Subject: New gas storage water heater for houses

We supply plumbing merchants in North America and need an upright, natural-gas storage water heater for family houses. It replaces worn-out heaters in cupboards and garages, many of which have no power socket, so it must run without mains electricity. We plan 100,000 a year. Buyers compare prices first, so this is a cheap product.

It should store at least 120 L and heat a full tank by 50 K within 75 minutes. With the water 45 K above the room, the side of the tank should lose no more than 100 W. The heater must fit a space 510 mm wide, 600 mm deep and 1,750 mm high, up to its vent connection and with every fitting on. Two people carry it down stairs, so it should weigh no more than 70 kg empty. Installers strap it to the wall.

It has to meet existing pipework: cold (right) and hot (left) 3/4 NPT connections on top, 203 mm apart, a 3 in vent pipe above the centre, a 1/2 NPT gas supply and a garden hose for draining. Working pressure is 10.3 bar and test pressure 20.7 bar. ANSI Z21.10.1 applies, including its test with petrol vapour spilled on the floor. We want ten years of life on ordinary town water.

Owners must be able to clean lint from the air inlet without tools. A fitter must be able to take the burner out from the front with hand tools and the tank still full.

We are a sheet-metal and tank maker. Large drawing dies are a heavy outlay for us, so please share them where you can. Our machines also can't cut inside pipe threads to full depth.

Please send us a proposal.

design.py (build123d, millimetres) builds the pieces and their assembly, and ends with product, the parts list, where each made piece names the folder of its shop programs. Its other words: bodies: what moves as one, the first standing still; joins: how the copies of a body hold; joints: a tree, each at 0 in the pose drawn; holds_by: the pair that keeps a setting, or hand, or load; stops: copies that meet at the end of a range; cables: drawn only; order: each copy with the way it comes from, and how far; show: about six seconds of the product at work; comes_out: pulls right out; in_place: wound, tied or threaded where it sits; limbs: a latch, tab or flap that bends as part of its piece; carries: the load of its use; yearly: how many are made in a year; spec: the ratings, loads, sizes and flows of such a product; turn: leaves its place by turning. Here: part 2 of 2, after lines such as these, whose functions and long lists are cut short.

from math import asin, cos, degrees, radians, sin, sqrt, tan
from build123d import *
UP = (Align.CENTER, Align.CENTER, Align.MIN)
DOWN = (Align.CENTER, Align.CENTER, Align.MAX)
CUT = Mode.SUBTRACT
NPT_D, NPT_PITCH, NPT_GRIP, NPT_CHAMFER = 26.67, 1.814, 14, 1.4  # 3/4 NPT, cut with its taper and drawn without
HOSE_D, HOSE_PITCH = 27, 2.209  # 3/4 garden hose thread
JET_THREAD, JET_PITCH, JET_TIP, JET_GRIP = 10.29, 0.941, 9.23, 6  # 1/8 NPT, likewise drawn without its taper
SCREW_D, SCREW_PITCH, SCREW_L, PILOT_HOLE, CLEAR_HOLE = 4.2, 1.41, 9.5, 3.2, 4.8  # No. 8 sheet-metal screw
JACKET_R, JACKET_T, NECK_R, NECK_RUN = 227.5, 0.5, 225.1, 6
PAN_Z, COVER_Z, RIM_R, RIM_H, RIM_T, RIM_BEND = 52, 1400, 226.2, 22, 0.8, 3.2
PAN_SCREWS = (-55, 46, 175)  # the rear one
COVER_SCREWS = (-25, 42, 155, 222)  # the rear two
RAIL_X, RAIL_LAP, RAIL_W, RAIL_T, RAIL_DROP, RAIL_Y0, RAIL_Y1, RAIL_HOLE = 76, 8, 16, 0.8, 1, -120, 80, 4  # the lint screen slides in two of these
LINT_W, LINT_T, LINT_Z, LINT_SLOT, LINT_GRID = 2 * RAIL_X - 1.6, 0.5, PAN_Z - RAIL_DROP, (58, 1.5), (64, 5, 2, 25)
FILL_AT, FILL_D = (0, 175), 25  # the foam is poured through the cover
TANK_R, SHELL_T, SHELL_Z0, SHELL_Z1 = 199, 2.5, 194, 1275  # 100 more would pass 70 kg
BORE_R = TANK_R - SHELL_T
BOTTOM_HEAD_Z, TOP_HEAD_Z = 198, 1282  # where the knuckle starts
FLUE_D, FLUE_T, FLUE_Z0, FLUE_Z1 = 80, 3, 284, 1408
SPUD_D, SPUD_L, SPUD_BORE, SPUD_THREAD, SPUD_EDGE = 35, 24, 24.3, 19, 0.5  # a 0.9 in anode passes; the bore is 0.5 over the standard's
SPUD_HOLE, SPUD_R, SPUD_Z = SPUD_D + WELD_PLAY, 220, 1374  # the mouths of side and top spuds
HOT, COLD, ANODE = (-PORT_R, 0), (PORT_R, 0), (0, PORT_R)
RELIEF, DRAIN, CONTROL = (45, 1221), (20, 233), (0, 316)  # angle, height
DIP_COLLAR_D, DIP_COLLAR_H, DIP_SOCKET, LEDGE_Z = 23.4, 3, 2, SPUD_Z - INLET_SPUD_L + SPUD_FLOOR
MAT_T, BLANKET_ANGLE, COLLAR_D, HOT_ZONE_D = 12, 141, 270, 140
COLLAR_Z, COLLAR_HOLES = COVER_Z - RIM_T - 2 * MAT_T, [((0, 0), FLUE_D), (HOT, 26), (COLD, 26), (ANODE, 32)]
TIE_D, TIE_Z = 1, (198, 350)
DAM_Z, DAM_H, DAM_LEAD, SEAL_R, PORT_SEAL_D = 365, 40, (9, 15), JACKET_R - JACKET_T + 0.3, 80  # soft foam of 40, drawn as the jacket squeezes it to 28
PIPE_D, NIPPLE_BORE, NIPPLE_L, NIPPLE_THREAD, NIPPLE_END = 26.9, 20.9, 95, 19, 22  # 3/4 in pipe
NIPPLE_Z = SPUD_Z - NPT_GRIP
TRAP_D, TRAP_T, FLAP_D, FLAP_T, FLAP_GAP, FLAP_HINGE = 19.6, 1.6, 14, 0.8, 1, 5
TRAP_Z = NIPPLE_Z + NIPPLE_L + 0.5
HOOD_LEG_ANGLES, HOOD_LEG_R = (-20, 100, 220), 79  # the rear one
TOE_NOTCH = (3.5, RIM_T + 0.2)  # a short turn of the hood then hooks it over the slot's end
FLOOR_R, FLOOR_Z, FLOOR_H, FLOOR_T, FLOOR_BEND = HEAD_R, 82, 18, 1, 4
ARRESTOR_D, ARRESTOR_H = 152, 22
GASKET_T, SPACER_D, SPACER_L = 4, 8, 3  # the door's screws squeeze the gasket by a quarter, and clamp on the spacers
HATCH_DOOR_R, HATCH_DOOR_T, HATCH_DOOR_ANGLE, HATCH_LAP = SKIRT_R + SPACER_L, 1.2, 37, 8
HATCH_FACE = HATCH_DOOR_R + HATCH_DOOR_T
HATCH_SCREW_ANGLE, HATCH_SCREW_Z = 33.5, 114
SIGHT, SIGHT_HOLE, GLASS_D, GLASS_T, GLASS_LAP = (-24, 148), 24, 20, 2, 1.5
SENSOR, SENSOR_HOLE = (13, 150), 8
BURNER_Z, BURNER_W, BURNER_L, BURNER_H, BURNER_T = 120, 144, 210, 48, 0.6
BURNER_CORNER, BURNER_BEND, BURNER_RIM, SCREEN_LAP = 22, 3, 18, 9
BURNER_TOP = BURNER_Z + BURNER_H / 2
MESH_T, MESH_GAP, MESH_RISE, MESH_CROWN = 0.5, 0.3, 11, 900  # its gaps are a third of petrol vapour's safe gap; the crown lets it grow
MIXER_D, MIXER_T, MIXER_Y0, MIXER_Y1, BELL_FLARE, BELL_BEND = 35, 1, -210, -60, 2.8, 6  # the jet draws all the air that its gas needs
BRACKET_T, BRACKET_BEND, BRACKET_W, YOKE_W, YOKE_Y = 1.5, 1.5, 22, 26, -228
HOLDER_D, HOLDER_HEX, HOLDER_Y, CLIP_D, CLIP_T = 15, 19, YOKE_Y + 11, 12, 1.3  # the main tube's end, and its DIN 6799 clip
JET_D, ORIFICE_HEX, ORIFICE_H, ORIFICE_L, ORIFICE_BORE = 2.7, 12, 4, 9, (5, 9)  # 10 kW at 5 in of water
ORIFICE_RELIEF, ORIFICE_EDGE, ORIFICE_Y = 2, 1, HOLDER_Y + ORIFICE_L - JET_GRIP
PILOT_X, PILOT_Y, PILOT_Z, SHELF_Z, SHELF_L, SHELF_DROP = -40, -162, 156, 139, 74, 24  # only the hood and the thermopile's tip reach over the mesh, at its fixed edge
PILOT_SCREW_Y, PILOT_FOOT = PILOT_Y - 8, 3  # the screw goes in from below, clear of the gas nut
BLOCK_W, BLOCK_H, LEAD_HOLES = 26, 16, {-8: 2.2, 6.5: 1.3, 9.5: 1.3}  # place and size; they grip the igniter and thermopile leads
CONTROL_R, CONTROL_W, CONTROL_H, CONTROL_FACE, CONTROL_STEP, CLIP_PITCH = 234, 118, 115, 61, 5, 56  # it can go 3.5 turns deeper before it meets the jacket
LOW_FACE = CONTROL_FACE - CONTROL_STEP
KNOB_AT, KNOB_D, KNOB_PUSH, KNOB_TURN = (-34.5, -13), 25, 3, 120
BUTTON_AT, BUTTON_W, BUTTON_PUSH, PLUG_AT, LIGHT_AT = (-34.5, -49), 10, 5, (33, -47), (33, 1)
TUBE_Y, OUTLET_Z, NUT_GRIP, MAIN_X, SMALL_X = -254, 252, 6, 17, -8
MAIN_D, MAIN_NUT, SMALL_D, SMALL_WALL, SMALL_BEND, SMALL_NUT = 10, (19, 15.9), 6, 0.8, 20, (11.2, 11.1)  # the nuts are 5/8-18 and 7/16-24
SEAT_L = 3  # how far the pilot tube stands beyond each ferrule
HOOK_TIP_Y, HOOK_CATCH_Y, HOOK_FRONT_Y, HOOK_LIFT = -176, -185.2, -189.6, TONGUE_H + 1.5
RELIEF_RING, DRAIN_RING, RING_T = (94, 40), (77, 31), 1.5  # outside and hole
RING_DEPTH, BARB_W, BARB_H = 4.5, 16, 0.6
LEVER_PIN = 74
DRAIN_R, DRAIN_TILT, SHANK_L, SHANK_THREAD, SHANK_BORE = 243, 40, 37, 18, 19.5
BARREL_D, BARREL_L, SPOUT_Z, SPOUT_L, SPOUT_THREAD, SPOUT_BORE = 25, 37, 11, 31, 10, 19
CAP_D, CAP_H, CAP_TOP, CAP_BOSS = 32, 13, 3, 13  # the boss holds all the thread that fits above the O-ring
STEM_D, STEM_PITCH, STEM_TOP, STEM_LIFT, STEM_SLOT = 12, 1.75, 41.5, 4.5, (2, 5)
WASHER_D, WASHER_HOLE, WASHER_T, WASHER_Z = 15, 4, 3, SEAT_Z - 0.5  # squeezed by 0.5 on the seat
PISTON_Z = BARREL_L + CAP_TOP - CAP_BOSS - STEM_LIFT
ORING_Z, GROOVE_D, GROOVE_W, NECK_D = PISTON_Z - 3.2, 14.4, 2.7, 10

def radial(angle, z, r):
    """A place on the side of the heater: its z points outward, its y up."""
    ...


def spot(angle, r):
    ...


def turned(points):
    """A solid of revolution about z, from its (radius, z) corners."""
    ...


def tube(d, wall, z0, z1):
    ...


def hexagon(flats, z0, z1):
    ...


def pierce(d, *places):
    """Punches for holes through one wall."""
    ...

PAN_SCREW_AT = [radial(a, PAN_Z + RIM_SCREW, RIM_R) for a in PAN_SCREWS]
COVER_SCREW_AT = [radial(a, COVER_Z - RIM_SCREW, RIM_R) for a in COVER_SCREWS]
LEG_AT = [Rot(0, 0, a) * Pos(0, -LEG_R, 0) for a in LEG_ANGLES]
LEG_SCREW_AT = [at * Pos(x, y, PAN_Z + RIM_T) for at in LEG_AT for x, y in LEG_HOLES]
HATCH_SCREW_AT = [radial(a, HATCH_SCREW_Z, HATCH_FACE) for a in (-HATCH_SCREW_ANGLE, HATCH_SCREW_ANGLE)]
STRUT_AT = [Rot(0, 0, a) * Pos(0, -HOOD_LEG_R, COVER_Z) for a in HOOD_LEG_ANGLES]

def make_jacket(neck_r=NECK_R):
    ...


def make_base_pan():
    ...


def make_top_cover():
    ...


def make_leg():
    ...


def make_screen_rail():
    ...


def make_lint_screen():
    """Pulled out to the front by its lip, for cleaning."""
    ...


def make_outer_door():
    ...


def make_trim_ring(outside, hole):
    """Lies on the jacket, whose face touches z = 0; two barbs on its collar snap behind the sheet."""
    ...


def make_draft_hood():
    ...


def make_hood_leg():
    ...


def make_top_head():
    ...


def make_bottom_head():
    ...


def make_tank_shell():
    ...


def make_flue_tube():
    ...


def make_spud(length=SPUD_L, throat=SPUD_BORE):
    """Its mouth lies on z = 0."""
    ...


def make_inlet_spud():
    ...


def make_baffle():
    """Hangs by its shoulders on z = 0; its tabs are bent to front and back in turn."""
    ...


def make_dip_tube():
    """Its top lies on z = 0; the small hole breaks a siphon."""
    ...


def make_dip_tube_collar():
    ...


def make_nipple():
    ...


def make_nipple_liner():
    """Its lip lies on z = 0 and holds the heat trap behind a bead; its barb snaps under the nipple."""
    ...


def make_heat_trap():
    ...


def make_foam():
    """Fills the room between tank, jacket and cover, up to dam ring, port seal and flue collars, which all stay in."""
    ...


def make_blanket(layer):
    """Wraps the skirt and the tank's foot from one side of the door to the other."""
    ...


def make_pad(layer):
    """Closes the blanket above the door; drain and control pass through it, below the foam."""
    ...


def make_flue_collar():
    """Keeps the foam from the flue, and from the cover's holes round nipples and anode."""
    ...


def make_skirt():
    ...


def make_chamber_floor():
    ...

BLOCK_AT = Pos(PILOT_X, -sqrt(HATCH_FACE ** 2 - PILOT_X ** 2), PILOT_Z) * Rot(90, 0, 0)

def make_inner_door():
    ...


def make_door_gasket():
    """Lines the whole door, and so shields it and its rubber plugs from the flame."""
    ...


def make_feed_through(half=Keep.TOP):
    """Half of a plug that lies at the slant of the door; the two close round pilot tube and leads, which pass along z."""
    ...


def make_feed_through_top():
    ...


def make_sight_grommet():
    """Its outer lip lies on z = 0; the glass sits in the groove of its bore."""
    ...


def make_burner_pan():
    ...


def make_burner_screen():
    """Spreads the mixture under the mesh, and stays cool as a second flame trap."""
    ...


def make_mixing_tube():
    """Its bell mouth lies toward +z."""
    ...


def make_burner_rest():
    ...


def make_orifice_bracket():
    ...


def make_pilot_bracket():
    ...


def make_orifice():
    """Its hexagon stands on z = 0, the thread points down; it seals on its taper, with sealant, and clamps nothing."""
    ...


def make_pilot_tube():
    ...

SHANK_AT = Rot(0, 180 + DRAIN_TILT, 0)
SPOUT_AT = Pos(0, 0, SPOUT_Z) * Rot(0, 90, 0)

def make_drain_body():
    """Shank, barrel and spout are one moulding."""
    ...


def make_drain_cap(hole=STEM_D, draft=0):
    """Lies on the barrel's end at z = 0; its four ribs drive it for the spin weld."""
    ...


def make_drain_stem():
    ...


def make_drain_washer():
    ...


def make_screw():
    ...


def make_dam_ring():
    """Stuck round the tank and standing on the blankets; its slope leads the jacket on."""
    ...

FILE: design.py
def make_port_seal():
    """Grips the relief valve's spud and closes the jacket's hole from behind."""
    with BuildPart() as p:
        add(tube(2 * SEAL_R, SEAL_R - TANK_R, RELIEF[1] - PORT_SEAL_D, RELIEF[1] + PORT_SEAL_D))
        add(radial(*RELIEF, BORE_R - 10) * tube(PORT_SEAL_D, (PORT_SEAL_D - SPUD_D) / 2, 0, 50), mode=Mode.INTERSECT)
        with Locations(radial(*RELIEF, SPUD_R + 2)):  # where the trim ring presses it back
            Cylinder(RELIEF_RING[1] / 2 + RING_T + BARB_H, 10, align=UP, mode=CUT)
    return p.part

def make_blanket_tie():
    with BuildPart() as p:
        Torus(TANK_R + 2 * MAT_T, TIE_D / 2)
    return p.part


def make_fill_plug():
    r, under = FILL_D / 2, -RIM_T - 0.1
    return turned([(0, 1), (r + 2, 1), (r + 2, 0), (r - 0.1, 0), (r - 0.1, under), (r + 0.4, under), (r - 0.5, -4), (r - 1.3, -4), (r - 1.3, 0), (0, 0)])


def make_burner_mesh():
    with BuildPart() as p:
        with BuildSketch():
            RectangleRounded(BURNER_W + 2 * BURNER_RIM, BURNER_L + 2 * BURNER_RIM, BURNER_CORNER + BURNER_RIM)
        extrude(amount=MESH_T)
        for inset, mode in ((0, Mode.ADD), (MESH_T, CUT)):
            lap = SCREEN_LAP + 2 - inset
            with BuildPart(mode=mode):
                with BuildSketch():
                    RectangleRounded(BURNER_W + 2 * lap, BURNER_L + 2 * lap, BURNER_CORNER + lap)
                extrude(amount=MESH_RISE + 1, taper=30)
                with Locations((0, 0, MESH_RISE - MESH_CROWN)):
                    Sphere(MESH_CROWN - inset, rotation=(0, 90, 0), mode=Mode.INTERSECT)
        with GridLocations(6, 0, 21, 1):
            Box(MESH_GAP, BURNER_L - 30, 2 * MESH_RISE + 2, mode=CUT)
    return p.part


def make_clip():
    with BuildPart() as p:
        with BuildSketch():
            Circle(11.5)
            Circle(CLIP_D / 2, mode=CUT)
            Polygon((-5.2, 0), (5.2, 0), (5.2, 4), (7, 12), (-7, 12), (-5.2, 4), align=None, mode=CUT)
        extrude(amount=CLIP_T)
    return p.part


def make_o_ring():
    with BuildPart() as p:
        Torus(8, 1)
    return p.part


def make_anode():
    with BuildPart() as p:
        add(turned([(0, 2), (NPT_D / 2, 2), (NPT_D / 2, -NPT_GRIP), (9.5, -NPT_GRIP), (9.5, -950), (0, -950)]))
        add(hexagon(27, 2, 12))
    return p.part


def make_flame_arrestor():
    with BuildPart() as p:
        with BuildSketch():
            for k in range(12):
                Circle(ARRESTOR_D / 2 - 6 * k)
                Circle(ARRESTOR_D / 2 - 6 * k - 2, mode=CUT)
            for angle in (0, 60, 120):
                Rectangle(ARRESTOR_D - 2, 2, rotation=angle)
        extrude(amount=-ARRESTOR_H)
    return p.part


def make_sight_glass():
    with BuildPart() as p:
        Cylinder(GLASS_D / 2, GLASS_T, align=DOWN)
    return p.part


def make_door_sensor():
    r = SENSOR_HOLE / 2
    return turned([(0, 9), (4, 9), (4, 3), (7, 3), (7, 0), (r, 0), (r, -HATCH_DOOR_T - 0.1), (r + 0.4, -HATCH_DOOR_T - 0.3), (r - 1, -6), (0, -6)])


def make_pilot():
    """Pilot burner between thermopile and electrode, on one foot; its inlet faces -y from the origin."""
    foot = SHELF_Z - PILOT_Z
    with BuildPart() as p:
        with Locations((0, 2, foot)):
            Box(36, 1.5, 7 - foot, align=(Align.CENTER, Align.MIN, Align.MIN))
            Box(16, 17, PILOT_FOOT, align=(Align.CENTER, Align.MAX, Align.MIN))
        with Locations(Rot(-90, 0, 0)):
            add(turned([(0, 0), (7.2, 0), (7.2, 10), (3.5, 12), (3.5, 42), (0, 42)]))
            Cylinder(SMALL_NUT[1] / 2, NUT_GRIP, align=UP, mode=CUT)
            Cylinder(SMALL_D / 2 + 0.1, NUT_GRIP + SEAT_L, align=UP, mode=CUT)
            with Locations((13, 0, -2)):
                Cylinder(4, 56, align=UP)
            with Locations((-12, 0, -2)):
                Cylinder(2.5, 46, align=UP)
        with Locations((0, 45, 3.5)):
            Box(14, 14, 1.6)
        add(pierce(SCREW_D, Pos(0, PILOT_SCREW_Y - PILOT_Y, foot)), mode=CUT)
    return p.part


def make_tube_nut(flats, thread, bore):
    with BuildPart() as p:
        add(hexagon(flats, -9, -3))
        add(tube(thread, (thread - bore) / 2, -3, NUT_GRIP))
        Cylinder(bore / 2, 30, mode=CUT)
    return p.part


def make_main_tube():
    shoulder = YOKE_Y - BRACKET_T
    with BuildLine() as route:
        FilletPolyline((MAIN_X, TUBE_Y, OUTLET_Z + NUT_GRIP), (MAIN_X, TUBE_Y, 222), (0, TUBE_Y, 170), (0, TUBE_Y, BURNER_Z), (0, shoulder - 6, BURNER_Z), radius=[40, 40, 16])
    path = route.wire()
    with BuildPart() as p:
        with BuildSketch(path ^ 0):
            Circle(MAIN_D / 2)
            Circle(MAIN_D / 2 - 1, mode=CUT)
        sweep(path=path)
        with Locations(*[path ^ (s / path.length) for s in range(26, 120, 3)]):  # corrugations
            add(turned([(4.5, -1.1), (6.3, -0.5), (6.3, 0.5), (4.5, 1.1)]))
        with Locations(radial(0, BURNER_Z, -shoulder)):  # the orifice holder
            r, groove, nose, near, far = HOLDER_D / 2, CLIP_D / 2, shoulder - HOLDER_Y, -BRACKET_T, -BRACKET_T - CLIP_T - 0.05
            add(hexagon(HOLDER_HEX, 0, 7))
            add(turned([(0, 0), (r, 0), (r, near), (groove, near), (groove, far), (r, far), (r, nose), (0, nose)]))
            Cylinder(MAIN_D / 2 - 1, 14, mode=CUT)
        with Locations(radial(0, BURNER_Z, -HOLDER_Y)):
            Cylinder(JET_THREAD / 2, JET_GRIP + 1.5, align=UP, mode=CUT)
    return p.part


OUTLETS = [(Pos(x, OUTLET_Z - CONTROL[1], -TUBE_Y - CONTROL_R) * Rot(-90, 0, 0), nut[1]) for x, nut in ((MAIN_X, MAIN_NUT), (SMALL_X, SMALL_NUT))]
GAS_INLET = Pos(-68, -24, 23) * Rot(0, 90, 0)


def make_gas_valve():
    """The control's die-cast body and probe; its back plate starts on z = 0."""
    end = SPUD_R - NPT_GRIP - CONTROL_R
    with BuildPart() as p:
        with BuildSketch(Plane.XY.offset(3)):
            RectangleRounded(104, 104, 8)
        extrude(amount=38)
        add(turned([(0, 3), (NPT_D / 2, 3), (NPT_D / 2, end), (5, end), (5, end - 100), (0, end - 100)]))
        with Locations(GAS_INLET):
            add(hexagon(29, 0, 18))
            Cylinder(21.34 / 2, 15, align=UP, mode=CUT)  # 1/2 NPT gas inlet
        for at, d in OUTLETS:
            with Locations(at):
                Cylinder(d / 2 + 3, 14, align=UP)
                Cylinder(d / 2, NUT_GRIP, align=UP, mode=CUT)
                Cylinder(SMALL_D / 2 + 0.1, NUT_GRIP + SEAT_L, align=UP, mode=CUT)
    return p.part


def make_control_back():
    with BuildPart() as p:
        with BuildSketch():
            with Locations((-57, 25), (57, 25)):  # shoulders
                Ellipse(11, 19)
                Rectangle(24, 20, align=(Align.CENTER, Align.MAX), mode=CUT)
            RectangleRounded(CONTROL_W + 5, CONTROL_H - 8, 12)
            for x, y, high in ((-61, -1, 13), (61, -43, 26)):  # side ears
                with Locations((x, y)):
                    RectangleRounded(14, high, 4)
            with GridLocations(CLIP_PITCH, 0, 2, 1):
                Rectangle(12, CONTROL_H + 4)
        extrude(amount=8)
        with Locations([(side * CLIP_PITCH / 2, CONTROL_H / 2 + 1, 8) for side in (-1, 1)]):  # clips over the cover
            Box(12, 2, 24, align=UP)
        add(make_gas_valve(), mode=CUT)
    return p.part

def make_control_cover():
    low = LOW_FACE
    with BuildPart() as p:
        with BuildSketch(Plane.XY.offset(8)):
            RectangleRounded(CONTROL_W, CONTROL_H, 11)
        extrude(amount=CONTROL_FACE - 8)
        with BuildSketch(Plane.YZ):  # the upper face leans back
            Polygon((15, CONTROL_FACE), (60, CONTROL_FACE - 13), (60, 70), (15, 70), align=None)
        extrude(amount=CONTROL_W, both=True, mode=CUT)
        fillet([e for e in p.edges() if e.bounding_box().min.Z > 40 and abs(e.center().X) + abs(e.center().Y) > 30], 3)
        with BuildSketch(Plane.XY.offset(low)) as step:  # the lower face steps down round the dial
            with Locations((0, -14)):
                Rectangle(140, 60, align=(Align.CENTER, Align.MAX))
            with Locations(KNOB_AT):
                Circle(26, mode=CUT)
            fillet(step.vertices().group_by(Axis.Y)[-1].sort_by(Axis.X)[-2], 10)
        extrude(amount=CONTROL_STEP + 1, taper=-30, mode=CUT)
        with BuildSketch(Plane.XY.offset(low)):  # terminal hood and the frame of the plug
            with Locations((0, -47)):
                Rectangle(35, 15)
            with Locations(PLUG_AT):
                RectangleRounded(20, 19, 2)
        extrude(amount=3, taper=15)
        with BuildSketch(Plane.XY.offset(low)):  # name pad
            with Locations((29, -29)):
                SlotOverall(46, 11)
        extrude(amount=0.8)
        with Locations([(PLUG_AT[0] + side * 12, PLUG_AT[1], low) for side in (-1, 1)]):  # ribs beside the plug
            Box(1.2, 13, 0.8, align=UP)
        with Locations((-10, -55, low), (9, -55, low)):
            Box(13, 6, 14, mode=CUT)
        with BuildSketch(Plane((0, 15, CONTROL_FACE), x_dir=(1, 0, 0), z_dir=(0, 13, 45))):  # recess for the label
            with Locations((0, 23)):
                RectangleRounded(104, 30, 8)
        extrude(amount=-1, mode=CUT)
        with BuildSketch(Plane.XY.offset(CONTROL_FACE)):  # dial ticks
            with Locations(KNOB_AT):
                with PolarLocations(15.5, 9, 180 - KNOB_TURN, 2 * KNOB_TURN, endpoint=True):
                    Rectangle(4, 0.9)
        extrude(amount=-0.5, mode=CUT)
        with Locations((*KNOB_AT, CONTROL_FACE)):
            Cylinder(KNOB_D / 2 + 0.2, 2 * (KNOB_PUSH + 3), mode=CUT)
        with Locations((*BUTTON_AT, low)):
            Box(BUTTON_W + 0.4, BUTTON_W + 0.4, 2 * (BUTTON_PUSH + 5), mode=CUT)
        with Locations((*PLUG_AT, low)):
            Box(15, 14, 10, mode=CUT)
        with Locations((*LIGHT_AT, CONTROL_FACE)):
            Cylinder(4, 8, mode=CUT)
        with Locations((-25, -60, 36)):  # lug with the cover's screw
            Cylinder(6.5, 4, align=UP)
            Cylinder(3.5, 6, align=UP)
            with Locations((0, 0, 6)):
                Box(5, 1, 2, mode=CUT)
                Box(1, 5, 2, mode=CUT)
        with Locations(GAS_INLET):
            Cylinder(12, 18, align=UP, mode=CUT)
        with Locations(*[at for at, _ in OUTLETS]):
            Cylinder(SMALL_D, 14, align=UP, mode=CUT)
        add(make_gas_valve(), mode=CUT)
    return p.part


def make_control_knob():
    with BuildPart() as p:
        with Locations((0, 0, -3)):
            Cylinder(KNOB_D / 2, 8, align=UP)
        fillet(p.edges().sort_by(Axis.Z)[-1], 1.5)
        with BuildSketch(Plane.XY.offset(5)):
            Ellipse(10.5, 4.5)
        extrude(amount=9)
        fillet(p.edges().sort_by(Axis.Z)[-1], 1.5)
        with Locations((-7, 0, 14)):
            Box(7, 1, 1.2, mode=CUT)
    return p.part


def make_key(w, h, z0, z1):
    with BuildPart() as p:
        with Locations((0, 0, z0)):
            Box(w, h, z1 - z0, align=UP)
        fillet(p.edges().group_by(Axis.Z)[-1], 1)
    return p.part


def make_thermopile_plug():
    with BuildPart() as p:
        add(make_key(15, 14, -5, 6))
        with Locations((0, 0, 6)):  # the seam between its two poles
            Box(0.8, 16, 2, mode=CUT)
    return p.part


def make_status_light():
    with BuildPart() as p:
        Cylinder(4, 4, align=DOWN)
        fillet(p.edges().sort_by(Axis.Z)[-1], 2.5)
    return p.part


def make_wire_tag(w, h):
    with BuildPart() as p:
        Cylinder(1.8, h)
        Box(w, 0.4, h, align=(Align.MAX, Align.CENTER, Align.CENTER))
        Cylinder(1.25, h, mode=CUT)
    return p.part


DISCHARGE = Pos(0, 0, 38) * Rot(90, 0, 0)


def make_relief_valve():
    with BuildPart() as p:
        add(turned([(0, -110), (4, -110), (4, -NPT_GRIP), (NPT_D / 2, -NPT_GRIP), (NPT_D / 2, 6), (16.5, 9), (16.5, 23), (15, 26), (14, 65), (14.5, 65), (14.5, 68),
                    (2.5, 68), (2.5, LEVER_PIN + 2.5), (0, LEVER_PIN + 2.5)]))
        with Locations(DISCHARGE):
            add(turned([(0, 0), (13.5, 0), (14.8, 14), (14.8, 20), (16, 21), (16, 26), (NPT_D / 2, 26), (NPT_D / 2, 16), (0, 16)]))  # 3/4 NPT discharge
        with BuildSketch(Plane.YZ):
            with Locations((2, 36)):
                RectangleRounded(14, 9, 2)
        extrude(amount=16, both=True)
        with Locations((0, 0, LEVER_PIN)):
            Cylinder(1.5, 13, rotation=(0, 90, 0))
    return p.part


def make_relief_lever():
    with BuildPart() as p:
        with BuildSketch(Plane.YZ) as side:
            Polygon((5, -4.5), (5, 4.5), (-22, 4.5), (-37, 2.5), (-37, -1), (-8, -4.5), align=None)
            fillet(side.vertices().group_by(Axis.X)[-1], 4.4)
            Circle(1.6, mode=CUT)
        extrude(amount=4.5, both=True)
        with BuildSketch(Plane.YZ):
            Polygon((6, -6), (6, 6), (-6, 6), (-6, 3.5), (-22, 3.5), (-38, 1.4), (-38, -6), align=None)
        extrude(amount=3.5, both=True, mode=CUT)
    return p.part


CONTROL_AT = radial(*CONTROL, CONTROL_R)
RELIEF_AT = radial(*RELIEF, SPUD_R)
DRAIN_AT = radial(*DRAIN, DRAIN_R) * Rot(-DRAIN_TILT, 0, 0) * Rot(0, 0, -90)
TAG_AT = [Pos(-28, -268, 217) * Rot(0, -10, 0), Pos(-27, -240, 186) * Rot(0, 35, 0)]

if __name__ == "__main__":
    spud, nipple, liner, trap, leg, strut, screw = make_spud(), make_nipple(), make_nipple_liner(), make_heat_trap(), make_leg(), make_hood_leg(), make_screw()
    small_nut, tag, collar = make_tube_nut(*SMALL_NUT, SMALL_D), make_wire_tag(17, 19), make_flue_collar()
    assembly = Compound(children=[
        make_base_pan(),  # Base pan-1
        *[at * leg for at in LEG_AT],  # Leg
        *[Pos(0, (RAIL_Y0 + RAIL_Y1) / 2, 0) * Rot(0, 0, a) * make_screen_rail() for a in (0, 180)],  # Screen rail
        Pos(0, 0, LINT_Z) * make_lint_screen(),  # Lint screen-1
        make_skirt(),  # Skirt-1
        Pos(0, 0, FLOOR_Z) * make_chamber_floor(),  # Chamber floor-1
        Pos(0, 0, FLOOR_Z) * make_flame_arrestor(),  # Flame arrestor-1
        make_burner_rest(),  # Burner rest-1
        make_tank_shell(),  # Tank shell-1
        Pos(0, 0, TOP_HEAD_Z) * make_top_head(),  # Top head-1
        Pos(0, 0, BOTTOM_HEAD_Z) * make_bottom_head(),  # Bottom head-1
        make_flue_tube(),  # Flue tube-1
        Pos(*COLD, SPUD_Z) * make_inlet_spud(),  # Inlet spud-1
        *[Pos(*at, SPUD_Z) * spud for at in (HOT, ANODE)],  # Spud
        *[radial(*port, SPUD_R) * spud for port in (RELIEF, DRAIN, CONTROL)],  # Spud
        Pos(0, 0, FLUE_Z1) * make_baffle(),  # Baffle-1
        Pos(*COLD, LEDGE_Z + DIP_SOCKET) * make_dip_tube(),  # Dip tube-1
        Pos(*COLD, LEDGE_Z) * make_dip_tube_collar(),  # Dip tube collar-1
        Pos(*ANODE, SPUD_Z) * make_anode(),  # Anode-1
        *[Pos(*at, NIPPLE_Z) * nipple for at in (HOT, COLD)],  # Nipple
        *[Pos(*at, NIPPLE_Z + NIPPLE_L) * liner for at in (HOT, COLD)],  # Nipple liner
        *[Pos(*at, TRAP_Z) * trap for at in (HOT, COLD)],  # Heat trap
        Rot(0, 0, 180) * make_blanket(0),  # Inner blanket-1
        Rot(0, 0, 180) * make_blanket(1),  # Outer blanket-1
        make_pad(0),  # Inner pad-1
        make_pad(1),  # Outer pad-1
        *[Pos(0, 0, z) * make_blanket_tie() for z in TIE_Z],  # Blanket tie
        *[Pos(0, 0, COLLAR_Z + k * MAT_T) * collar for k in (0, 1)],  # Flue collar
        Pos(0, 0, DAM_Z) * make_dam_ring(),  # Dam ring-1
        make_port_seal(),  # Port seal-1
        make_foam(),  # Foam-1
        make_jacket(),  # Jacket-1
        make_top_cover(),  # Top cover-1
        Pos(*FILL_AT, COVER_Z) * make_fill_plug(),  # Fill plug-1
        Pos(0, 0, COVER_Z) * make_draft_hood(),  # Draft hood-1
        *[at * strut for at in STRUT_AT],  # Hood leg
        radial(*RELIEF, JACKET_R) * make_trim_ring(*RELIEF_RING),  # Relief trim ring-1
        radial(*DRAIN, JACKET_R) * make_trim_ring(*DRAIN_RING),  # Drain trim ring-1
        RELIEF_AT * make_relief_valve(),  # Relief valve-1
        RELIEF_AT * tube(26, 10.5, 68, 68.8),  # Relief rating plate-1
        RELIEF_AT * Pos(0, 0, LEVER_PIN) * make_relief_lever(),  # Relief lever-1
        DRAIN_AT * make_drain_body(),  # Drain body-1
        DRAIN_AT * Pos(0, 0, BARREL_L) * Rot(0, 0, 20) * make_drain_cap(),  # Drain cap-1
        DRAIN_AT * make_drain_stem(),  # Drain stem-1
        DRAIN_AT * Pos(0, 0, WASHER_Z) * make_drain_washer(),  # Drain washer-1
        DRAIN_AT * Pos(0, 0, ORING_Z) * make_o_ring(),  # O-ring-1
        CONTROL_AT * make_gas_valve(),  # Gas valve-1
        CONTROL_AT * make_control_back(),  # Control back-1
        CONTROL_AT * make_control_cover(),  # Control cover-1
        CONTROL_AT * Pos(*KNOB_AT, CONTROL_FACE) * make_control_knob(),  # Control knob-1
        CONTROL_AT * Pos(*BUTTON_AT, LOW_FACE) * make_key(BUTTON_W, BUTTON_W, -5, 8),  # Igniter button-1
        CONTROL_AT * Pos(*PLUG_AT, LOW_FACE) * make_thermopile_plug(),  # Thermopile plug-1
        CONTROL_AT * Pos(*LIGHT_AT, CONTROL_FACE) * make_status_light(),  # Status LED-1
        make_inner_door(),  # Inner door-1
        make_door_gasket(),  # Door gasket-1
        *[at * tube(SPACER_D, (SPACER_D - CLEAR_HOLE) / 2, -HATCH_DOOR_T - SPACER_L, -HATCH_DOOR_T) for at in HATCH_SCREW_AT],  # Spacer
        BLOCK_AT * make_feed_through(),  # Feed-through-1
        BLOCK_AT * make_feed_through_top(),  # Feed-through top-1
        radial(*SIGHT, HATCH_FACE) * make_sight_grommet(),  # Sight grommet-1
        radial(*SIGHT, HATCH_FACE) * make_sight_glass(),  # Sight glass-1
        radial(*SENSOR, HATCH_FACE) * make_door_sensor(),  # Door sensor-1
        radial(0, BURNER_Z, -MIXER_Y1) * make_mixing_tube(),  # Mixing tube-1
        make_burner_pan(),  # Burner pan-1
        Pos(0, 0, BURNER_TOP) * make_burner_screen(),  # Burner screen-1
        Pos(0, 0, BURNER_TOP) * make_burner_mesh(),  # Burner mesh-1
        Pos(0, 0, BURNER_Z) * make_orifice_bracket(),  # Orifice bracket-1
        Pos(0, ORIFICE_Y, BURNER_Z) * Rot(-90, 0, 0) * make_orifice(),  # Orifice-1
        Pos(0, YOKE_Y, BURNER_Z) * Rot(-90, 0, 0) * make_clip(),  # Holder clip-1
        Pos(PILOT_X, 0, 0) * make_pilot_bracket(),  # Pilot bracket-1
        Pos(PILOT_X, PILOT_Y, PILOT_Z) * make_pilot(),  # Pilot-1
        make_pilot_tube(),  # Pilot tube-1
        Pos(PILOT_X, PILOT_Y, PILOT_Z) * Rot(-90, 0, 0) * small_nut,  # Pilot nut-1
        Pos(SMALL_X, TUBE_Y, OUTLET_Z) * small_nut,  # Pilot nut-2
        make_main_tube(),  # Main tube-1
        Pos(MAIN_X, TUBE_Y, OUTLET_Z) * make_tube_nut(*MAIN_NUT, MAIN_D),  # Main nut-1
        *[place * tag for place in TAG_AT],  # Wire tag
        make_outer_door(),  # Outer door-1
        *[at * screw for at in LEG_SCREW_AT + PAN_SCREW_AT + COVER_SCREW_AT + HATCH_SCREW_AT],  # Screw
        Pos(PILOT_X, PILOT_SCREW_Y, SHELF_Z - BRACKET_T) * Rot(180, 0, 0) * screw,  # Screw
    ])


def point(place, *xyz):
    return list((place * Pos(*xyz)).position)


def way(place, *direction):
    return list(Vector(point(place, *direction)) - place.position)


def made(name, material, finish, **more):
    return {name: {"folder": name.lower().replace(" ", "_").replace("-", "_"), "material": material, "finish": finish, **more}}


def bought(name, sold_as, material, finish, **more):
    return {name: {"bought": sold_as, "material": material, "finish": finish, **more}}


def thread(male, d, pitch, place, z0, z1):
    return {"male": male, "d": d, "pitch": pitch, "from": point(place, 0, 0, z0), "to": point(place, 0, 0, z1)}


def copies(name, first, last):
    return [f"{name}-{k}" for k in range(first, last + 1)]


def put(names, direction, travel):
    return {"put": names.split(", ") if isinstance(names, str) else names, "from": direction, "travel": travel}


def outward(angle):
    return [*spot(angle, 1), 0]


def lead(d, finish, *points):
    return {"d": d, "finish": finish, "through": [["heater", list(xyz), list(direction)] for xyz, direction in points]}


HERE, ABOVE, BELOW, FRONT, BACK = Pos(), [0, 0, 1], [0, 0, -1], [0, -1, 0], [0, 1, 0]
MILD, DRAWN, GALVANISED, STAINLESS = "mild steel S235", "steel DC01", "galvanised steel DX51D", "stainless steel 430"
BLACK, GREY, ENAMEL, PALE, FIBRE = "#18181a paint", "#777b75 paint", "#27344d paint", "#c4c6b0 plastic", "#5e4e30 felt"
CONTROL_UNIT = "millivolt gas control with regulator, thermostat, limit cut-out, piezo igniter and status light, 1/2 NPT inlet"
RELIEF_UNIT = "temperature and pressure relief valve 3/4 NPT, 150 psi, 99 C"
TUBE_UNIT = "corrugated stainless gas tube 3/8 in with flare nut and 1/8 NPT orifice holder"
CONTROL_PARTS = ["Gas valve-1", "Control back-1", "Control cover-1", "Control knob-1", "Igniter button-1", "Thermopile plug-1", "Status LED-1"]
SPUD_THREADS = [thread(False, NPT_D, NPT_PITCH, HERE, 0, -SPUD_THREAD)]  # 3/4 NPSC; the taper of each fitting tightens in it, with sealant
TOP_SPUDS = ["Inlet spud-1", "Spud-1", "Spud-2"]
STEM_TURN = round(360 * STEM_LIFT / STEM_PITCH)
SPARK_X, MINUS_X, PLUS_X = (PILOT_X + x for x in LEAD_HOLES)

product = {
    "name": "Gas water heater",
    "yearly": 100000,
    "pieces": {
        **made("Jacket", DRAWN, GREY), **made("Top cover", DRAWN, BLACK), **made("Base pan", DRAWN, BLACK), **made("Outer door", DRAWN, BLACK), **made("Screen rail", DRAWN, BLACK),
        **made("Leg", GALVANISED, "zinc steel"), **made("Lint screen", GALVANISED, "zinc steel"),
        **made("Draft hood", DRAWN, "zinc steel"), **made("Hood leg", DRAWN, "zinc steel"),
        **made("Tank shell", MILD, ENAMEL), **made("Top head", MILD, ENAMEL), **made("Bottom head", MILD, ENAMEL), **made("Flue tube", MILD, ENAMEL),
        **made("Spud", MILD, ENAMEL, threads=SPUD_THREADS), **made("Inlet spud", MILD, ENAMEL, threads=SPUD_THREADS),
        **made("Skirt", MILD, ENAMEL), **made("Chamber floor", STAINLESS, "stainless steel"), **made("Baffle", STAINLESS, "stainless steel"),
        **made("Dip tube", "PP", "white plastic"), **made("Dip tube collar", "PP", "white plastic"),
        **made("Nipple liner", "PP", "#4a7fc0 plastic"), **made("Heat trap", "rubber EPDM", "black rubber"),
        **made("Nipple", MILD, "zinc steel", threads=[thread(True, NPT_D, NPT_PITCH, HERE, z, z + NIPPLE_THREAD) for z in (0, NIPPLE_L - NIPPLE_THREAD)]),
        **made("Foam", "foam", "#e3d39a plastic"),
        **made("Flue collar", "felt", FIBRE), **made("Inner blanket", "felt", FIBRE), **made("Outer blanket", "felt", FIBRE), **made("Inner pad", "felt", FIBRE), **made("Outer pad", "felt", FIBRE),
        **made("Relief trim ring", "PP", "#777b75 plastic"), **made("Drain trim ring", "PP", "#686a66 plastic"),

        **made("Drain body", "PP-GF30", PALE, threads=[thread(True, HOSE_D, HOSE_PITCH, SPOUT_AT, SPOUT_L, SPOUT_L - SPOUT_THREAD),
                                                       thread(True, NPT_D, NPT_PITCH, SHANK_AT, SHANK_L, SHANK_L - SHANK_THREAD)]),
        **made("Drain cap", "PP-GF30", PALE, threads=[thread(False, STEM_D, STEM_PITCH, HERE, CAP_TOP, CAP_TOP - CAP_BOSS)]),
        **made("Drain stem", "acetal (POM)", "black plastic", threads=[thread(True, STEM_D, STEM_PITCH, HERE, STEM_TOP, PISTON_Z + 3)]),
        **made("Drain washer", "rubber EPDM", "black rubber"),
        **made("Inner door", STAINLESS, "stainless steel"), **made("Door gasket", "felt", "grey felt"),
        **made("Feed-through", "silicone", "black rubber"), **made("Feed-through top", "silicone", "black rubber"), **made("Sight grommet", "silicone", "black rubber"),
        **made("Mixing tube", STAINLESS, "stainless steel"), **made("Burner pan", STAINLESS, "stainless steel"), **made("Burner screen", STAINLESS, "stainless steel"),
        **made("Orifice bracket", STAINLESS, "stainless steel"), **made("Pilot bracket", STAINLESS, "stainless steel"), **made("Burner rest", STAINLESS, "stainless steel"),
        **made("Orifice", "brass C360", "brass", threads=[thread(True, JET_THREAD, JET_PITCH, HERE, -ORIFICE_RELIEF, -ORIFICE_L)]),
        **made("Pilot tube", "aluminium 3003-H14", "aluminium", flexible=True),  # soft tube: a hand springs its end into the control
        **bought("Screw", "hex washer head tapping screw No. 8 x 3/8", "steel", "zinc steel", threads=[thread(True, SCREW_D, -SCREW_PITCH, HERE, 0, -SCREW_L)]),
        **bought("Dam ring", "self-adhesive polyurethane foam strip 40 x 40, one edge bevelled, 1340 long", "foam", "black foam", grams=50),
        **bought("Port seal", "self-adhesive polyurethane foam ring 80 x 34 x 40", "foam", "black foam", grams=5),
        **bought("Blanket tie", "galvanised tie wire 1 mm", "steel", "zinc steel"), **bought("Fill plug", "snap-in hole plug 25", "PA6", "black plastic"),
        **bought("Burner mesh", "woven Inconel 601 burner gauze, 0.25 wire, 0.3 gaps, crowned", "stainless steel 316", "stainless steel", grams=60),
        **bought("Holder clip", f"DIN6799 {CLIP_D}", "spring steel", "blackened steel"),
        **bought("Spacer", "projection weld spacer 8 x 4.8 x 3", "stainless steel 304", "stainless steel"),
        "O-ring": {"bought": "ORING 14x2", "material": "rubber EPDM"},
        **bought("Anode", "magnesium anode rod with 3/4 NPT hex plug", "magnesium", "aluminium", grams=600, threads=[thread(True, NPT_D, NPT_PITCH, HERE, 2, -NPT_GRIP)]),
        **bought("Flame arrestor", "crimped-ribbon flame arrestor element 152 x 22", "stainless steel 304", "stainless steel", grams=600),
        **bought("Sight glass", "borosilicate glass disc 20 x 2", "glass", "clear"),
        **bought("Door sensor", "snap-in chamber temperature sensor", "brass", "brass"),
        **bought("Pilot", "pilot burner with 750 mV thermopile and spark electrode", "stainless steel 304", "stainless steel",
                 threads=[thread(False, SMALL_NUT[1], 1.058, Rot(-90, 0, 0), 0, NUT_GRIP),
                          thread(False, SCREW_D, -SCREW_PITCH, Pos(0, PILOT_SCREW_Y - PILOT_Y, SHELF_Z - PILOT_Z), 0, PILOT_FOOT)]),
        **bought("Pilot nut", "compression nut 7/16-24 with ferrule for 6 mm tube", "brass", "brass", threads=[thread(True, SMALL_NUT[1], 1.058, HERE, -3, NUT_GRIP)]),
        **bought("Main tube", TUBE_UNIT, "stainless steel 304", "stainless steel", flexible=True,
                 threads=[thread(False, JET_THREAD, JET_PITCH, radial(0, BURNER_Z, -HOLDER_Y), 0, JET_GRIP + 1.5)]),
        **bought("Main nut", TUBE_UNIT, "brass", "brass", threads=[thread(True, MAIN_NUT[1], 1.411, HERE, -3, NUT_GRIP)]),
        **bought("Wire tag", "wrap-round wire label", "PET", "white plastic"),
        **bought("Gas valve", CONTROL_UNIT, "aluminium", "aluminium", grams=650,
                 threads=[thread(True, NPT_D, NPT_PITCH, HERE, -4, SPUD_R - NPT_GRIP - CONTROL_R), thread(False, 21.34, NPT_PITCH, GAS_INLET, 0, 15),
                          *[thread(False, d, pitch, place, 0, NUT_GRIP) for (place, d), pitch in zip(OUTLETS, (1.411, 1.058))]]),
        **bought("Control back", CONTROL_UNIT, "PC", "black plastic", grams=40), **bought("Control cover", CONTROL_UNIT, "PC", "#cfccc2 plastic", grams=120),
        **bought("Control knob", CONTROL_UNIT, "PC", "black plastic"), **bought("Igniter button", CONTROL_UNIT, "PC", "black plastic"),
        **bought("Thermopile plug", CONTROL_UNIT, "PA6", "black plastic"), **bought("Status LED", CONTROL_UNIT, "PC", "#6b6660 plastic"),
        **bought("Relief valve", RELIEF_UNIT, "brass", "brass", grams=300,
                 threads=[thread(True, NPT_D, NPT_PITCH, HERE, 4, -NPT_GRIP), thread(False, NPT_D, NPT_PITCH, DISCHARGE, 26, 16)]),
        **bought("Relief rating plate", RELIEF_UNIT, "aluminium", "#5a6699 paint"), **bought("Relief lever", RELIEF_UNIT, "steel", "zinc steel"),
    },
    "bodies": {"heater": [], "knob": ["Control knob-1"], "button": ["Igniter button-1"], "lever": ["Relief lever-1"], "stem": ["Drain stem-1", "Drain washer-1", "O-ring-1"], "screen": ["Lint screen-1"]},
    "joins": [
        *[[a, b, "weld"] for a, b in [  # arc welds of tank, chamber and burner
            ("Top head-1", "Tank shell-1"), ("Bottom head-1", "Tank shell-1"), ("Flue tube-1", "Top head-1"), ("Flue tube-1", "Bottom head-1"),
            *[(spud, "Top head-1") for spud in TOP_SPUDS], *[(spud, "Tank shell-1") for spud in copies("Spud", 3, 5)],
            ("Skirt-1", "Bottom head-1"), ("Chamber floor-1", "Skirt-1"), ("Flame arrestor-1", "Chamber floor-1"), ("Mixing tube-1", "Burner pan-1"), ("Mixing tube-1", "Inner door-1")]],
        *[[a, b, "weld"] for a, b in [  # a seam weld round the mesh, and spot welds; the screen is tacked at its front only, free to grow
            ("Burner mesh-1", "Burner pan-1"), ("Burner screen-1", "Burner pan-1"), ("Pilot bracket-1", "Burner pan-1"), ("Orifice bracket-1", "Inner door-1"), ("Burner rest-1", "Chamber floor-1"),
            *[(spacer, "Inner door-1") for spacer in copies("Spacer", 1, 2)], *[(rail, "Base pan-1") for rail in copies("Screen rail", 1, 2)], *[(leg, "Draft hood-1") for leg in copies("Hood leg", 1, 3)]]],
        ["Door gasket-1", "Inner door-1", "glue"],  # sodium silicate cement
        ["Dam ring-1", "Tank shell-1", "glue"], ["Port seal-1", "Tank shell-1", "glue"], *[[tie, "Outer blanket-1", "tie"] for tie in copies("Blanket tie", 1, 2)],
        ["Drain cap-1", "Drain body-1", "weld"], ["Dip tube collar-1", "Dip tube-1", "weld"],  # spin welds
        ["Skirt-1", "Base pan-1", "rests"], ["Baffle-1", "Flue tube-1", "rests"], ["Dip tube collar-1", "Inlet spud-1", "rests"],
        ["Outer door-1", "Jacket-1", "rests"],  # hooked over four tongues
        *[[leg, "Top cover-1", "snap"] for leg in copies("Hood leg", 1, 3)], ["Fill plug-1", "Top cover-1", "snap"],
        *[["Foam-1", wall, "glue"] for wall in ("Tank shell-1", "Top head-1", "Jacket-1")],  # no glue: the foam bonds by itself as it rises
        *[[f"Nipple liner-{k}", f"Nipple-{k}", "snap"] for k in (1, 2)], *[[f"Heat trap-{k}", f"Nipple liner-{k}", "snap"] for k in (1, 2)],
        ["Relief trim ring-1", "Jacket-1", "snap"], ["Drain trim ring-1", "Jacket-1", "snap"], ["Drain washer-1", "Drain stem-1", "snap"],
        *[[plug, "Inner door-1", "snap"] for plug in ("Feed-through-1", "Feed-through top-1", "Sight grommet-1", "Door sensor-1")], ["Sight glass-1", "Sight grommet-1", "snap"],
        *[[nut, "Pilot tube-1", "crimp"] for nut in copies("Pilot nut", 1, 2)],  # each nut turns freely, and its ferrule bites the tube
    ],
    "joints": [
        {"name": "dial", "type": "turn-slide", "on": "heater", "moves": "knob", "at": point(CONTROL_AT, *KNOB_AT, CONTROL_FACE), "axis": FRONT,
         "range": {"slide": [-KNOB_PUSH, 0], "turn": [-KNOB_TURN, KNOB_TURN]}, "holds_by": ["Control knob-1", "Control cover-1"]},
        {"name": "igniter", "type": "slide", "on": "heater", "moves": "button", "at": point(CONTROL_AT, *BUTTON_AT, LOW_FACE), "axis": BACK, "range": [0, BUTTON_PUSH]},
        {"name": "relief", "type": "hinge", "on": "heater", "moves": "lever", "at": point(RELIEF_AT, 0, 0, LEVER_PIN), "axis": way(RELIEF_AT, -1, 0, 0), "range": [0, 75], "holds_by": "hand"},
        {"name": "drain", "type": "screw", "on": "heater", "moves": "stem", "at": point(DRAIN_AT, 0, 0, BARREL_L), "axis": way(DRAIN_AT, 0, 0, 1), "pitch": STEM_PITCH, "range": [0, STEM_TURN]},
        {"name": "filter", "type": "slide", "on": "heater", "moves": "screen", "at": [0, 0, LINT_Z], "axis": FRONT, "range": [0, RAIL_Y1 - RAIL_Y0], "comes_out": True},
    ],
    "stops": [{"joint": "drain", "at": 0, "between": ["Drain washer-1", "Drain body-1"]}, {"joint": "drain", "at": STEM_TURN, "between": ["Drain stem-1", "Drain cap-1"]},
              {"joint": "filter", "at": 0, "between": ["Lint screen-1", "Screen rail-1"]}],
    "limbs": [{"name": name, "of": f"Heat trap-{k}", "box": [[-FLAP_D / 2 - 0.3, -FLAP_D / 2 - 0.3, -1], [FLAP_D / 2 - 1, FLAP_D / 2 + 0.3, -0.01]],
               "at": [port[0] + FLAP_D / 2 - 1, 0, TRAP_Z - FLAP_T / 2], "axis": [0, sense, 0], "range": [0, 80]} for name, k, port, sense in (("hot flap", 1, HOT, 1), ("cold flap", 2, COLD, -1))],
    "cables": [
        lead(2.5, "black rubber", (point(CONTROL_AT, BUTTON_AT[0], -CONTROL_H / 2, 40), BELOW), *[(point(tag, 0, 0, 0), way(tag, 0, 0, -1)) for tag in TAG_AT],
             ((SPARK_X, -208, PILOT_Z), BACK), ((SPARK_X, -190, PILOT_Z), BACK), ((PILOT_X - 12, PILOT_Y - 2, PILOT_Z), BACK)),  # igniter; the spark returns through the pilot tube
        *[lead(1.5, colour, (point(CONTROL_AT, PLUG_AT[0] + 2 * dx, PLUG_AT[1] - 7, LOW_FACE + 4), BELOW), ((14 + dx, -276, 230), (-1, 0.2, -1)), ((-8 + dx, -266, 186), (-0.2, 0.3, -1)),
               ((-22 + dx, -242, 146), (-0.5, 1, -0.2)), ((x, -208, PILOT_Z), BACK), ((x, -190, PILOT_Z), BACK), ((PILOT_X + 13 + dx, PILOT_Y - 2, PILOT_Z), BACK))
          for dx, x, colour in ((0.8, PLUS_X, "red plastic"), (-0.8, MINUS_X, "white plastic"))],  # thermopile, plus and minus
        *[lead(1.4, "black rubber", (point(CONTROL_AT, 7 + dx, -CONTROL_H / 2, 45), BELOW), ((-1 + dx, -244, 195), (0, 0.3, -1)), (point(radial(*SENSOR, HATCH_FACE), dx, 0, 9), way(radial(*SENSOR, 0), 0, 0, -1)))
          for dx in (0.7, -0.7)],  # door sensor
    ],
    "order": [
        {"group": "upper half", "steps": [  # blasted, enamelled and inspected while it is open; its weld lands are masked
            {"put": ["Tank shell-1"]}, *[put(f"Spud-{k}", outward(port[0]), 30) for k, port in enumerate((RELIEF, DRAIN, CONTROL), 3)],
            {"group": "top", "steps": [{"put": ["Top head-1"]}, put(TOP_SPUDS, ABOVE, 40)]}, put("@top", ABOVE, 60)]},
        {"group": "lower half", "steps": [{"put": ["Bottom head-1"]}, put("Flue tube-1", ABOVE, 40)]},  # likewise
        {"group": "tank", "steps": [
            {"put": ["@upper half"]}, put("@lower half", BELOW, 1350), put("Skirt-1", BELOW, 40),  # the lined halves are closed by two welds from outside, and tested
            {"group": "floor", "steps": [{"put": ["Chamber floor-1"]}, put("Flame arrestor-1", BELOW, 40), put("Burner rest-1", ABOVE, 20)]}, put("@floor", BELOW, 60)]},
        {"group": "base", "steps": [{"put": ["Base pan-1"]}, put(copies("Screen rail", 1, 2), BELOW, 20), put(copies("Leg", 1, 3), BELOW, 30), put(copies("Screw", 1, 6), ABOVE, 30)]},
        {"put": ["@base"]}, put("@tank", ABOVE, 60),
        {"group": "dip tube", "steps": [{"put": ["Dip tube-1"]}, put("Dip tube collar-1", ABOVE, 10)]}, put("@dip tube", ABOVE, 1100), put("Anode-1", ABOVE, 1000),
        *[step for k in (1, 2) for step in (
            {"group": f"nipple {k}", "steps": [{"put": [f"Nipple-{k}"]}, put(f"Nipple liner-{k}", ABOVE, 110), put(f"Heat trap-{k}", ABOVE, 10)]}, put(f"@nipple {k}", ABOVE, 60))],
        {"put": ["Inner blanket-1"], "in_place": "wound"}, {"put": ["Outer blanket-1"], "in_place": "wound"},
        put("Inner pad-1", FRONT, 40), put("Outer pad-1", FRONT, 40), {"put": copies("Blanket tie", 1, 2), "in_place": "tied"},
        {"put": ["Dam ring-1"], "in_place": "wound"}, put("Port seal-1", outward(RELIEF[0]), 40),
        put("Flue collar-1", ABOVE, 90), put("Flue collar-2", ABOVE, 90), put("Jacket-1", ABOVE, 1510),
        *[put(f"Screw-{k}", outward(a), 20) for k, a in enumerate(PAN_SCREWS, 7)],
        put("Top cover-1", ABOVE, 90), *[put(f"Screw-{k}", outward(a), 20) for k, a in enumerate(COVER_SCREWS, 10)],
        {"put": ["Foam-1"], "in_place": "poured"}, put("Fill plug-1", ABOVE, 10),
        put("Relief trim ring-1", outward(RELIEF[0]), 20), put("Relief valve-1, Relief rating plate-1, Relief lever-1", outward(RELIEF[0]), 130),
        {"group": "drain valve", "steps": [
            {"put": ["Drain body-1"]},
            {"group": "bonnet", "steps": [{"put": ["Drain stem-1"]}, put("O-ring-1", way(DRAIN_AT, 0, 0, 1), 30), put("Drain washer-1", way(DRAIN_AT, 0, 0, -1), 10),
                                          put("Drain cap-1", way(DRAIN_AT, 0, 0, 1), 20)]},
            put("@bonnet", way(DRAIN_AT, 0, 0, 1), 45)]},
        put("Drain trim ring-1", outward(DRAIN[0]), 20), put("@drain valve", outward(DRAIN[0]), 40), put(CONTROL_PARTS, FRONT, 140),
        {"group": "burner", "steps": [
            {"put": ["Inner door-1"]}, put("Spacer-1", BACK, 20), put("Spacer-2", BACK, 20), put("Mixing tube-1", FRONT, 160), put("Orifice bracket-1", FRONT, 30),
            {"group": "pan", "steps": [{"put": ["Burner pan-1"]}, put("Pilot bracket-1", FRONT, 30), put("Burner screen-1", ABOVE, 20), put("Burner mesh-1", ABOVE, 20)]},
            put("Door gasket-1", BACK, 160), put("@pan", BACK, 110),
            put("Pilot-1", ABOVE, 40), put("Screw-16", BELOW, 40), put("Door sensor-1", outward(SENSOR[0]), 20),
            {"group": "sight", "steps": [{"put": ["Sight grommet-1"]}, put("Sight glass-1", outward(SIGHT[0]), 10)]}, put("@sight", outward(SIGHT[0]), 20),
            {"group": "main line", "steps": [{"put": ["Main tube-1"]}, put("Orifice-1", BACK, 20)]}, put("@main line", FRONT, 40), put("Holder clip-1", ABOVE, 30),
            {"group": "pilot line", "steps": [{"put": ["Pilot tube-1"]}, put("Pilot nut-1", BACK, 25), put("Feed-through-1", BELOW, 20), put("Feed-through top-1", ABOVE, 20)]},
            put("@pilot line", FRONT, 100)]},
        put("@burner", FRONT, 420), put("Screw-14", outward(-HATCH_SCREW_ANGLE), 40), put("Screw-15", outward(HATCH_SCREW_ANGLE), 40),  # straight in, up on to its rest
        put("Main nut-1", BELOW, 10), put("Pilot nut-2", BELOW, 10),  # both tubes are sprung into the control, and the nuts that ride on them are run up
        {"put": copies("Wire tag", 1, 2), "in_place": "wound"}, put("Lint screen-1", FRONT, 320),
        {"put": ["Outer door-1"], "path": [[0, 0, HOOK_LIFT], [0, -130, 0]]},
        put("Baffle-1", ABOVE, 1220),
        {"group": "hood", "steps": [{"put": ["Draft hood-1"]}, put(copies("Hood leg", 1, 3), BELOW, 30)]},
        {**put("@hood", ABOVE, 70), "turn": {"at": [0, 0, COVER_Z], "axis": ABOVE, "angle": degrees(TOE_NOTCH[0] / HOOD_LEG_R)}},
    ],
    "show": [
        {"move": {"dial.turn": 90}, "seconds": 0.8}, {"move": {"dial.slide": -KNOB_PUSH}, "seconds": 0.3},  # to the pilot mark, and held in
        {"move": {"igniter": BUTTON_PUSH}, "seconds": 0.3}, {"move": {"igniter": 0}, "seconds": 0.3}, {"light": True, "seconds": 0.6},
        {"move": {"dial.slide": 0}, "seconds": 0.3}, {"move": {"dial.turn": -60}, "seconds": 1},  # let out, and set hot
        {"move": {"relief": 75}, "seconds": 0.6}, {"move": {"relief": 0}, "seconds": 0.4}, {"move": {"drain": STEM_TURN}, "seconds": 1}, {"move": {"drain": 0}, "seconds": 0.8},
    ],
    "carries": [{"on": ["Bottom head-1"], "newtons": 1230}],  # the water
    "spec": {
        "size": [2 * JACKET_R, None, 1490], "grams": 70000,
        "mates": [["Nipple-1", "3/4 NPT"], ["Nipple-2", "3/4 NPT"], ["Relief valve-1", "3/4 NPT"], ["Gas valve-1", "1/2 NPT"]],
        "loads": [{"in": "Tank shell-1", "bar": 10.3}, {"in": "Drain body-1", "bar": 10.3}],
        "watts": 10250, "hot": {"Burner mesh-1": 600},
        "flows": [
            {"of": "water", "bar": 10.3, "in": [*COLD, TRAP_Z - 20], "out": [*HOT, TRAP_Z - 20], "open": {"hot flap": 80, "cold flap": 80}, "bore": 10},
            {"of": "water", "bar": 10.3, "in": point(DRAIN_AT * SHANK_AT, 0, 0, SHANK_L - 10), "out": point(DRAIN_AT * SPOUT_AT, 0, 0, SPOUT_L - 8), "open": {"drain": STEM_TURN}, "shut": {"drain": 0}, "bore": 9},
            {"of": "gas", "bar": 0.012, "in": [MAIN_X, TUBE_Y, OUTLET_Z], "out": [0, ORIFICE_Y + ORIFICE_H - 1, BURNER_Z], "bore": JET_D - 0.2},
        ],
    },
}
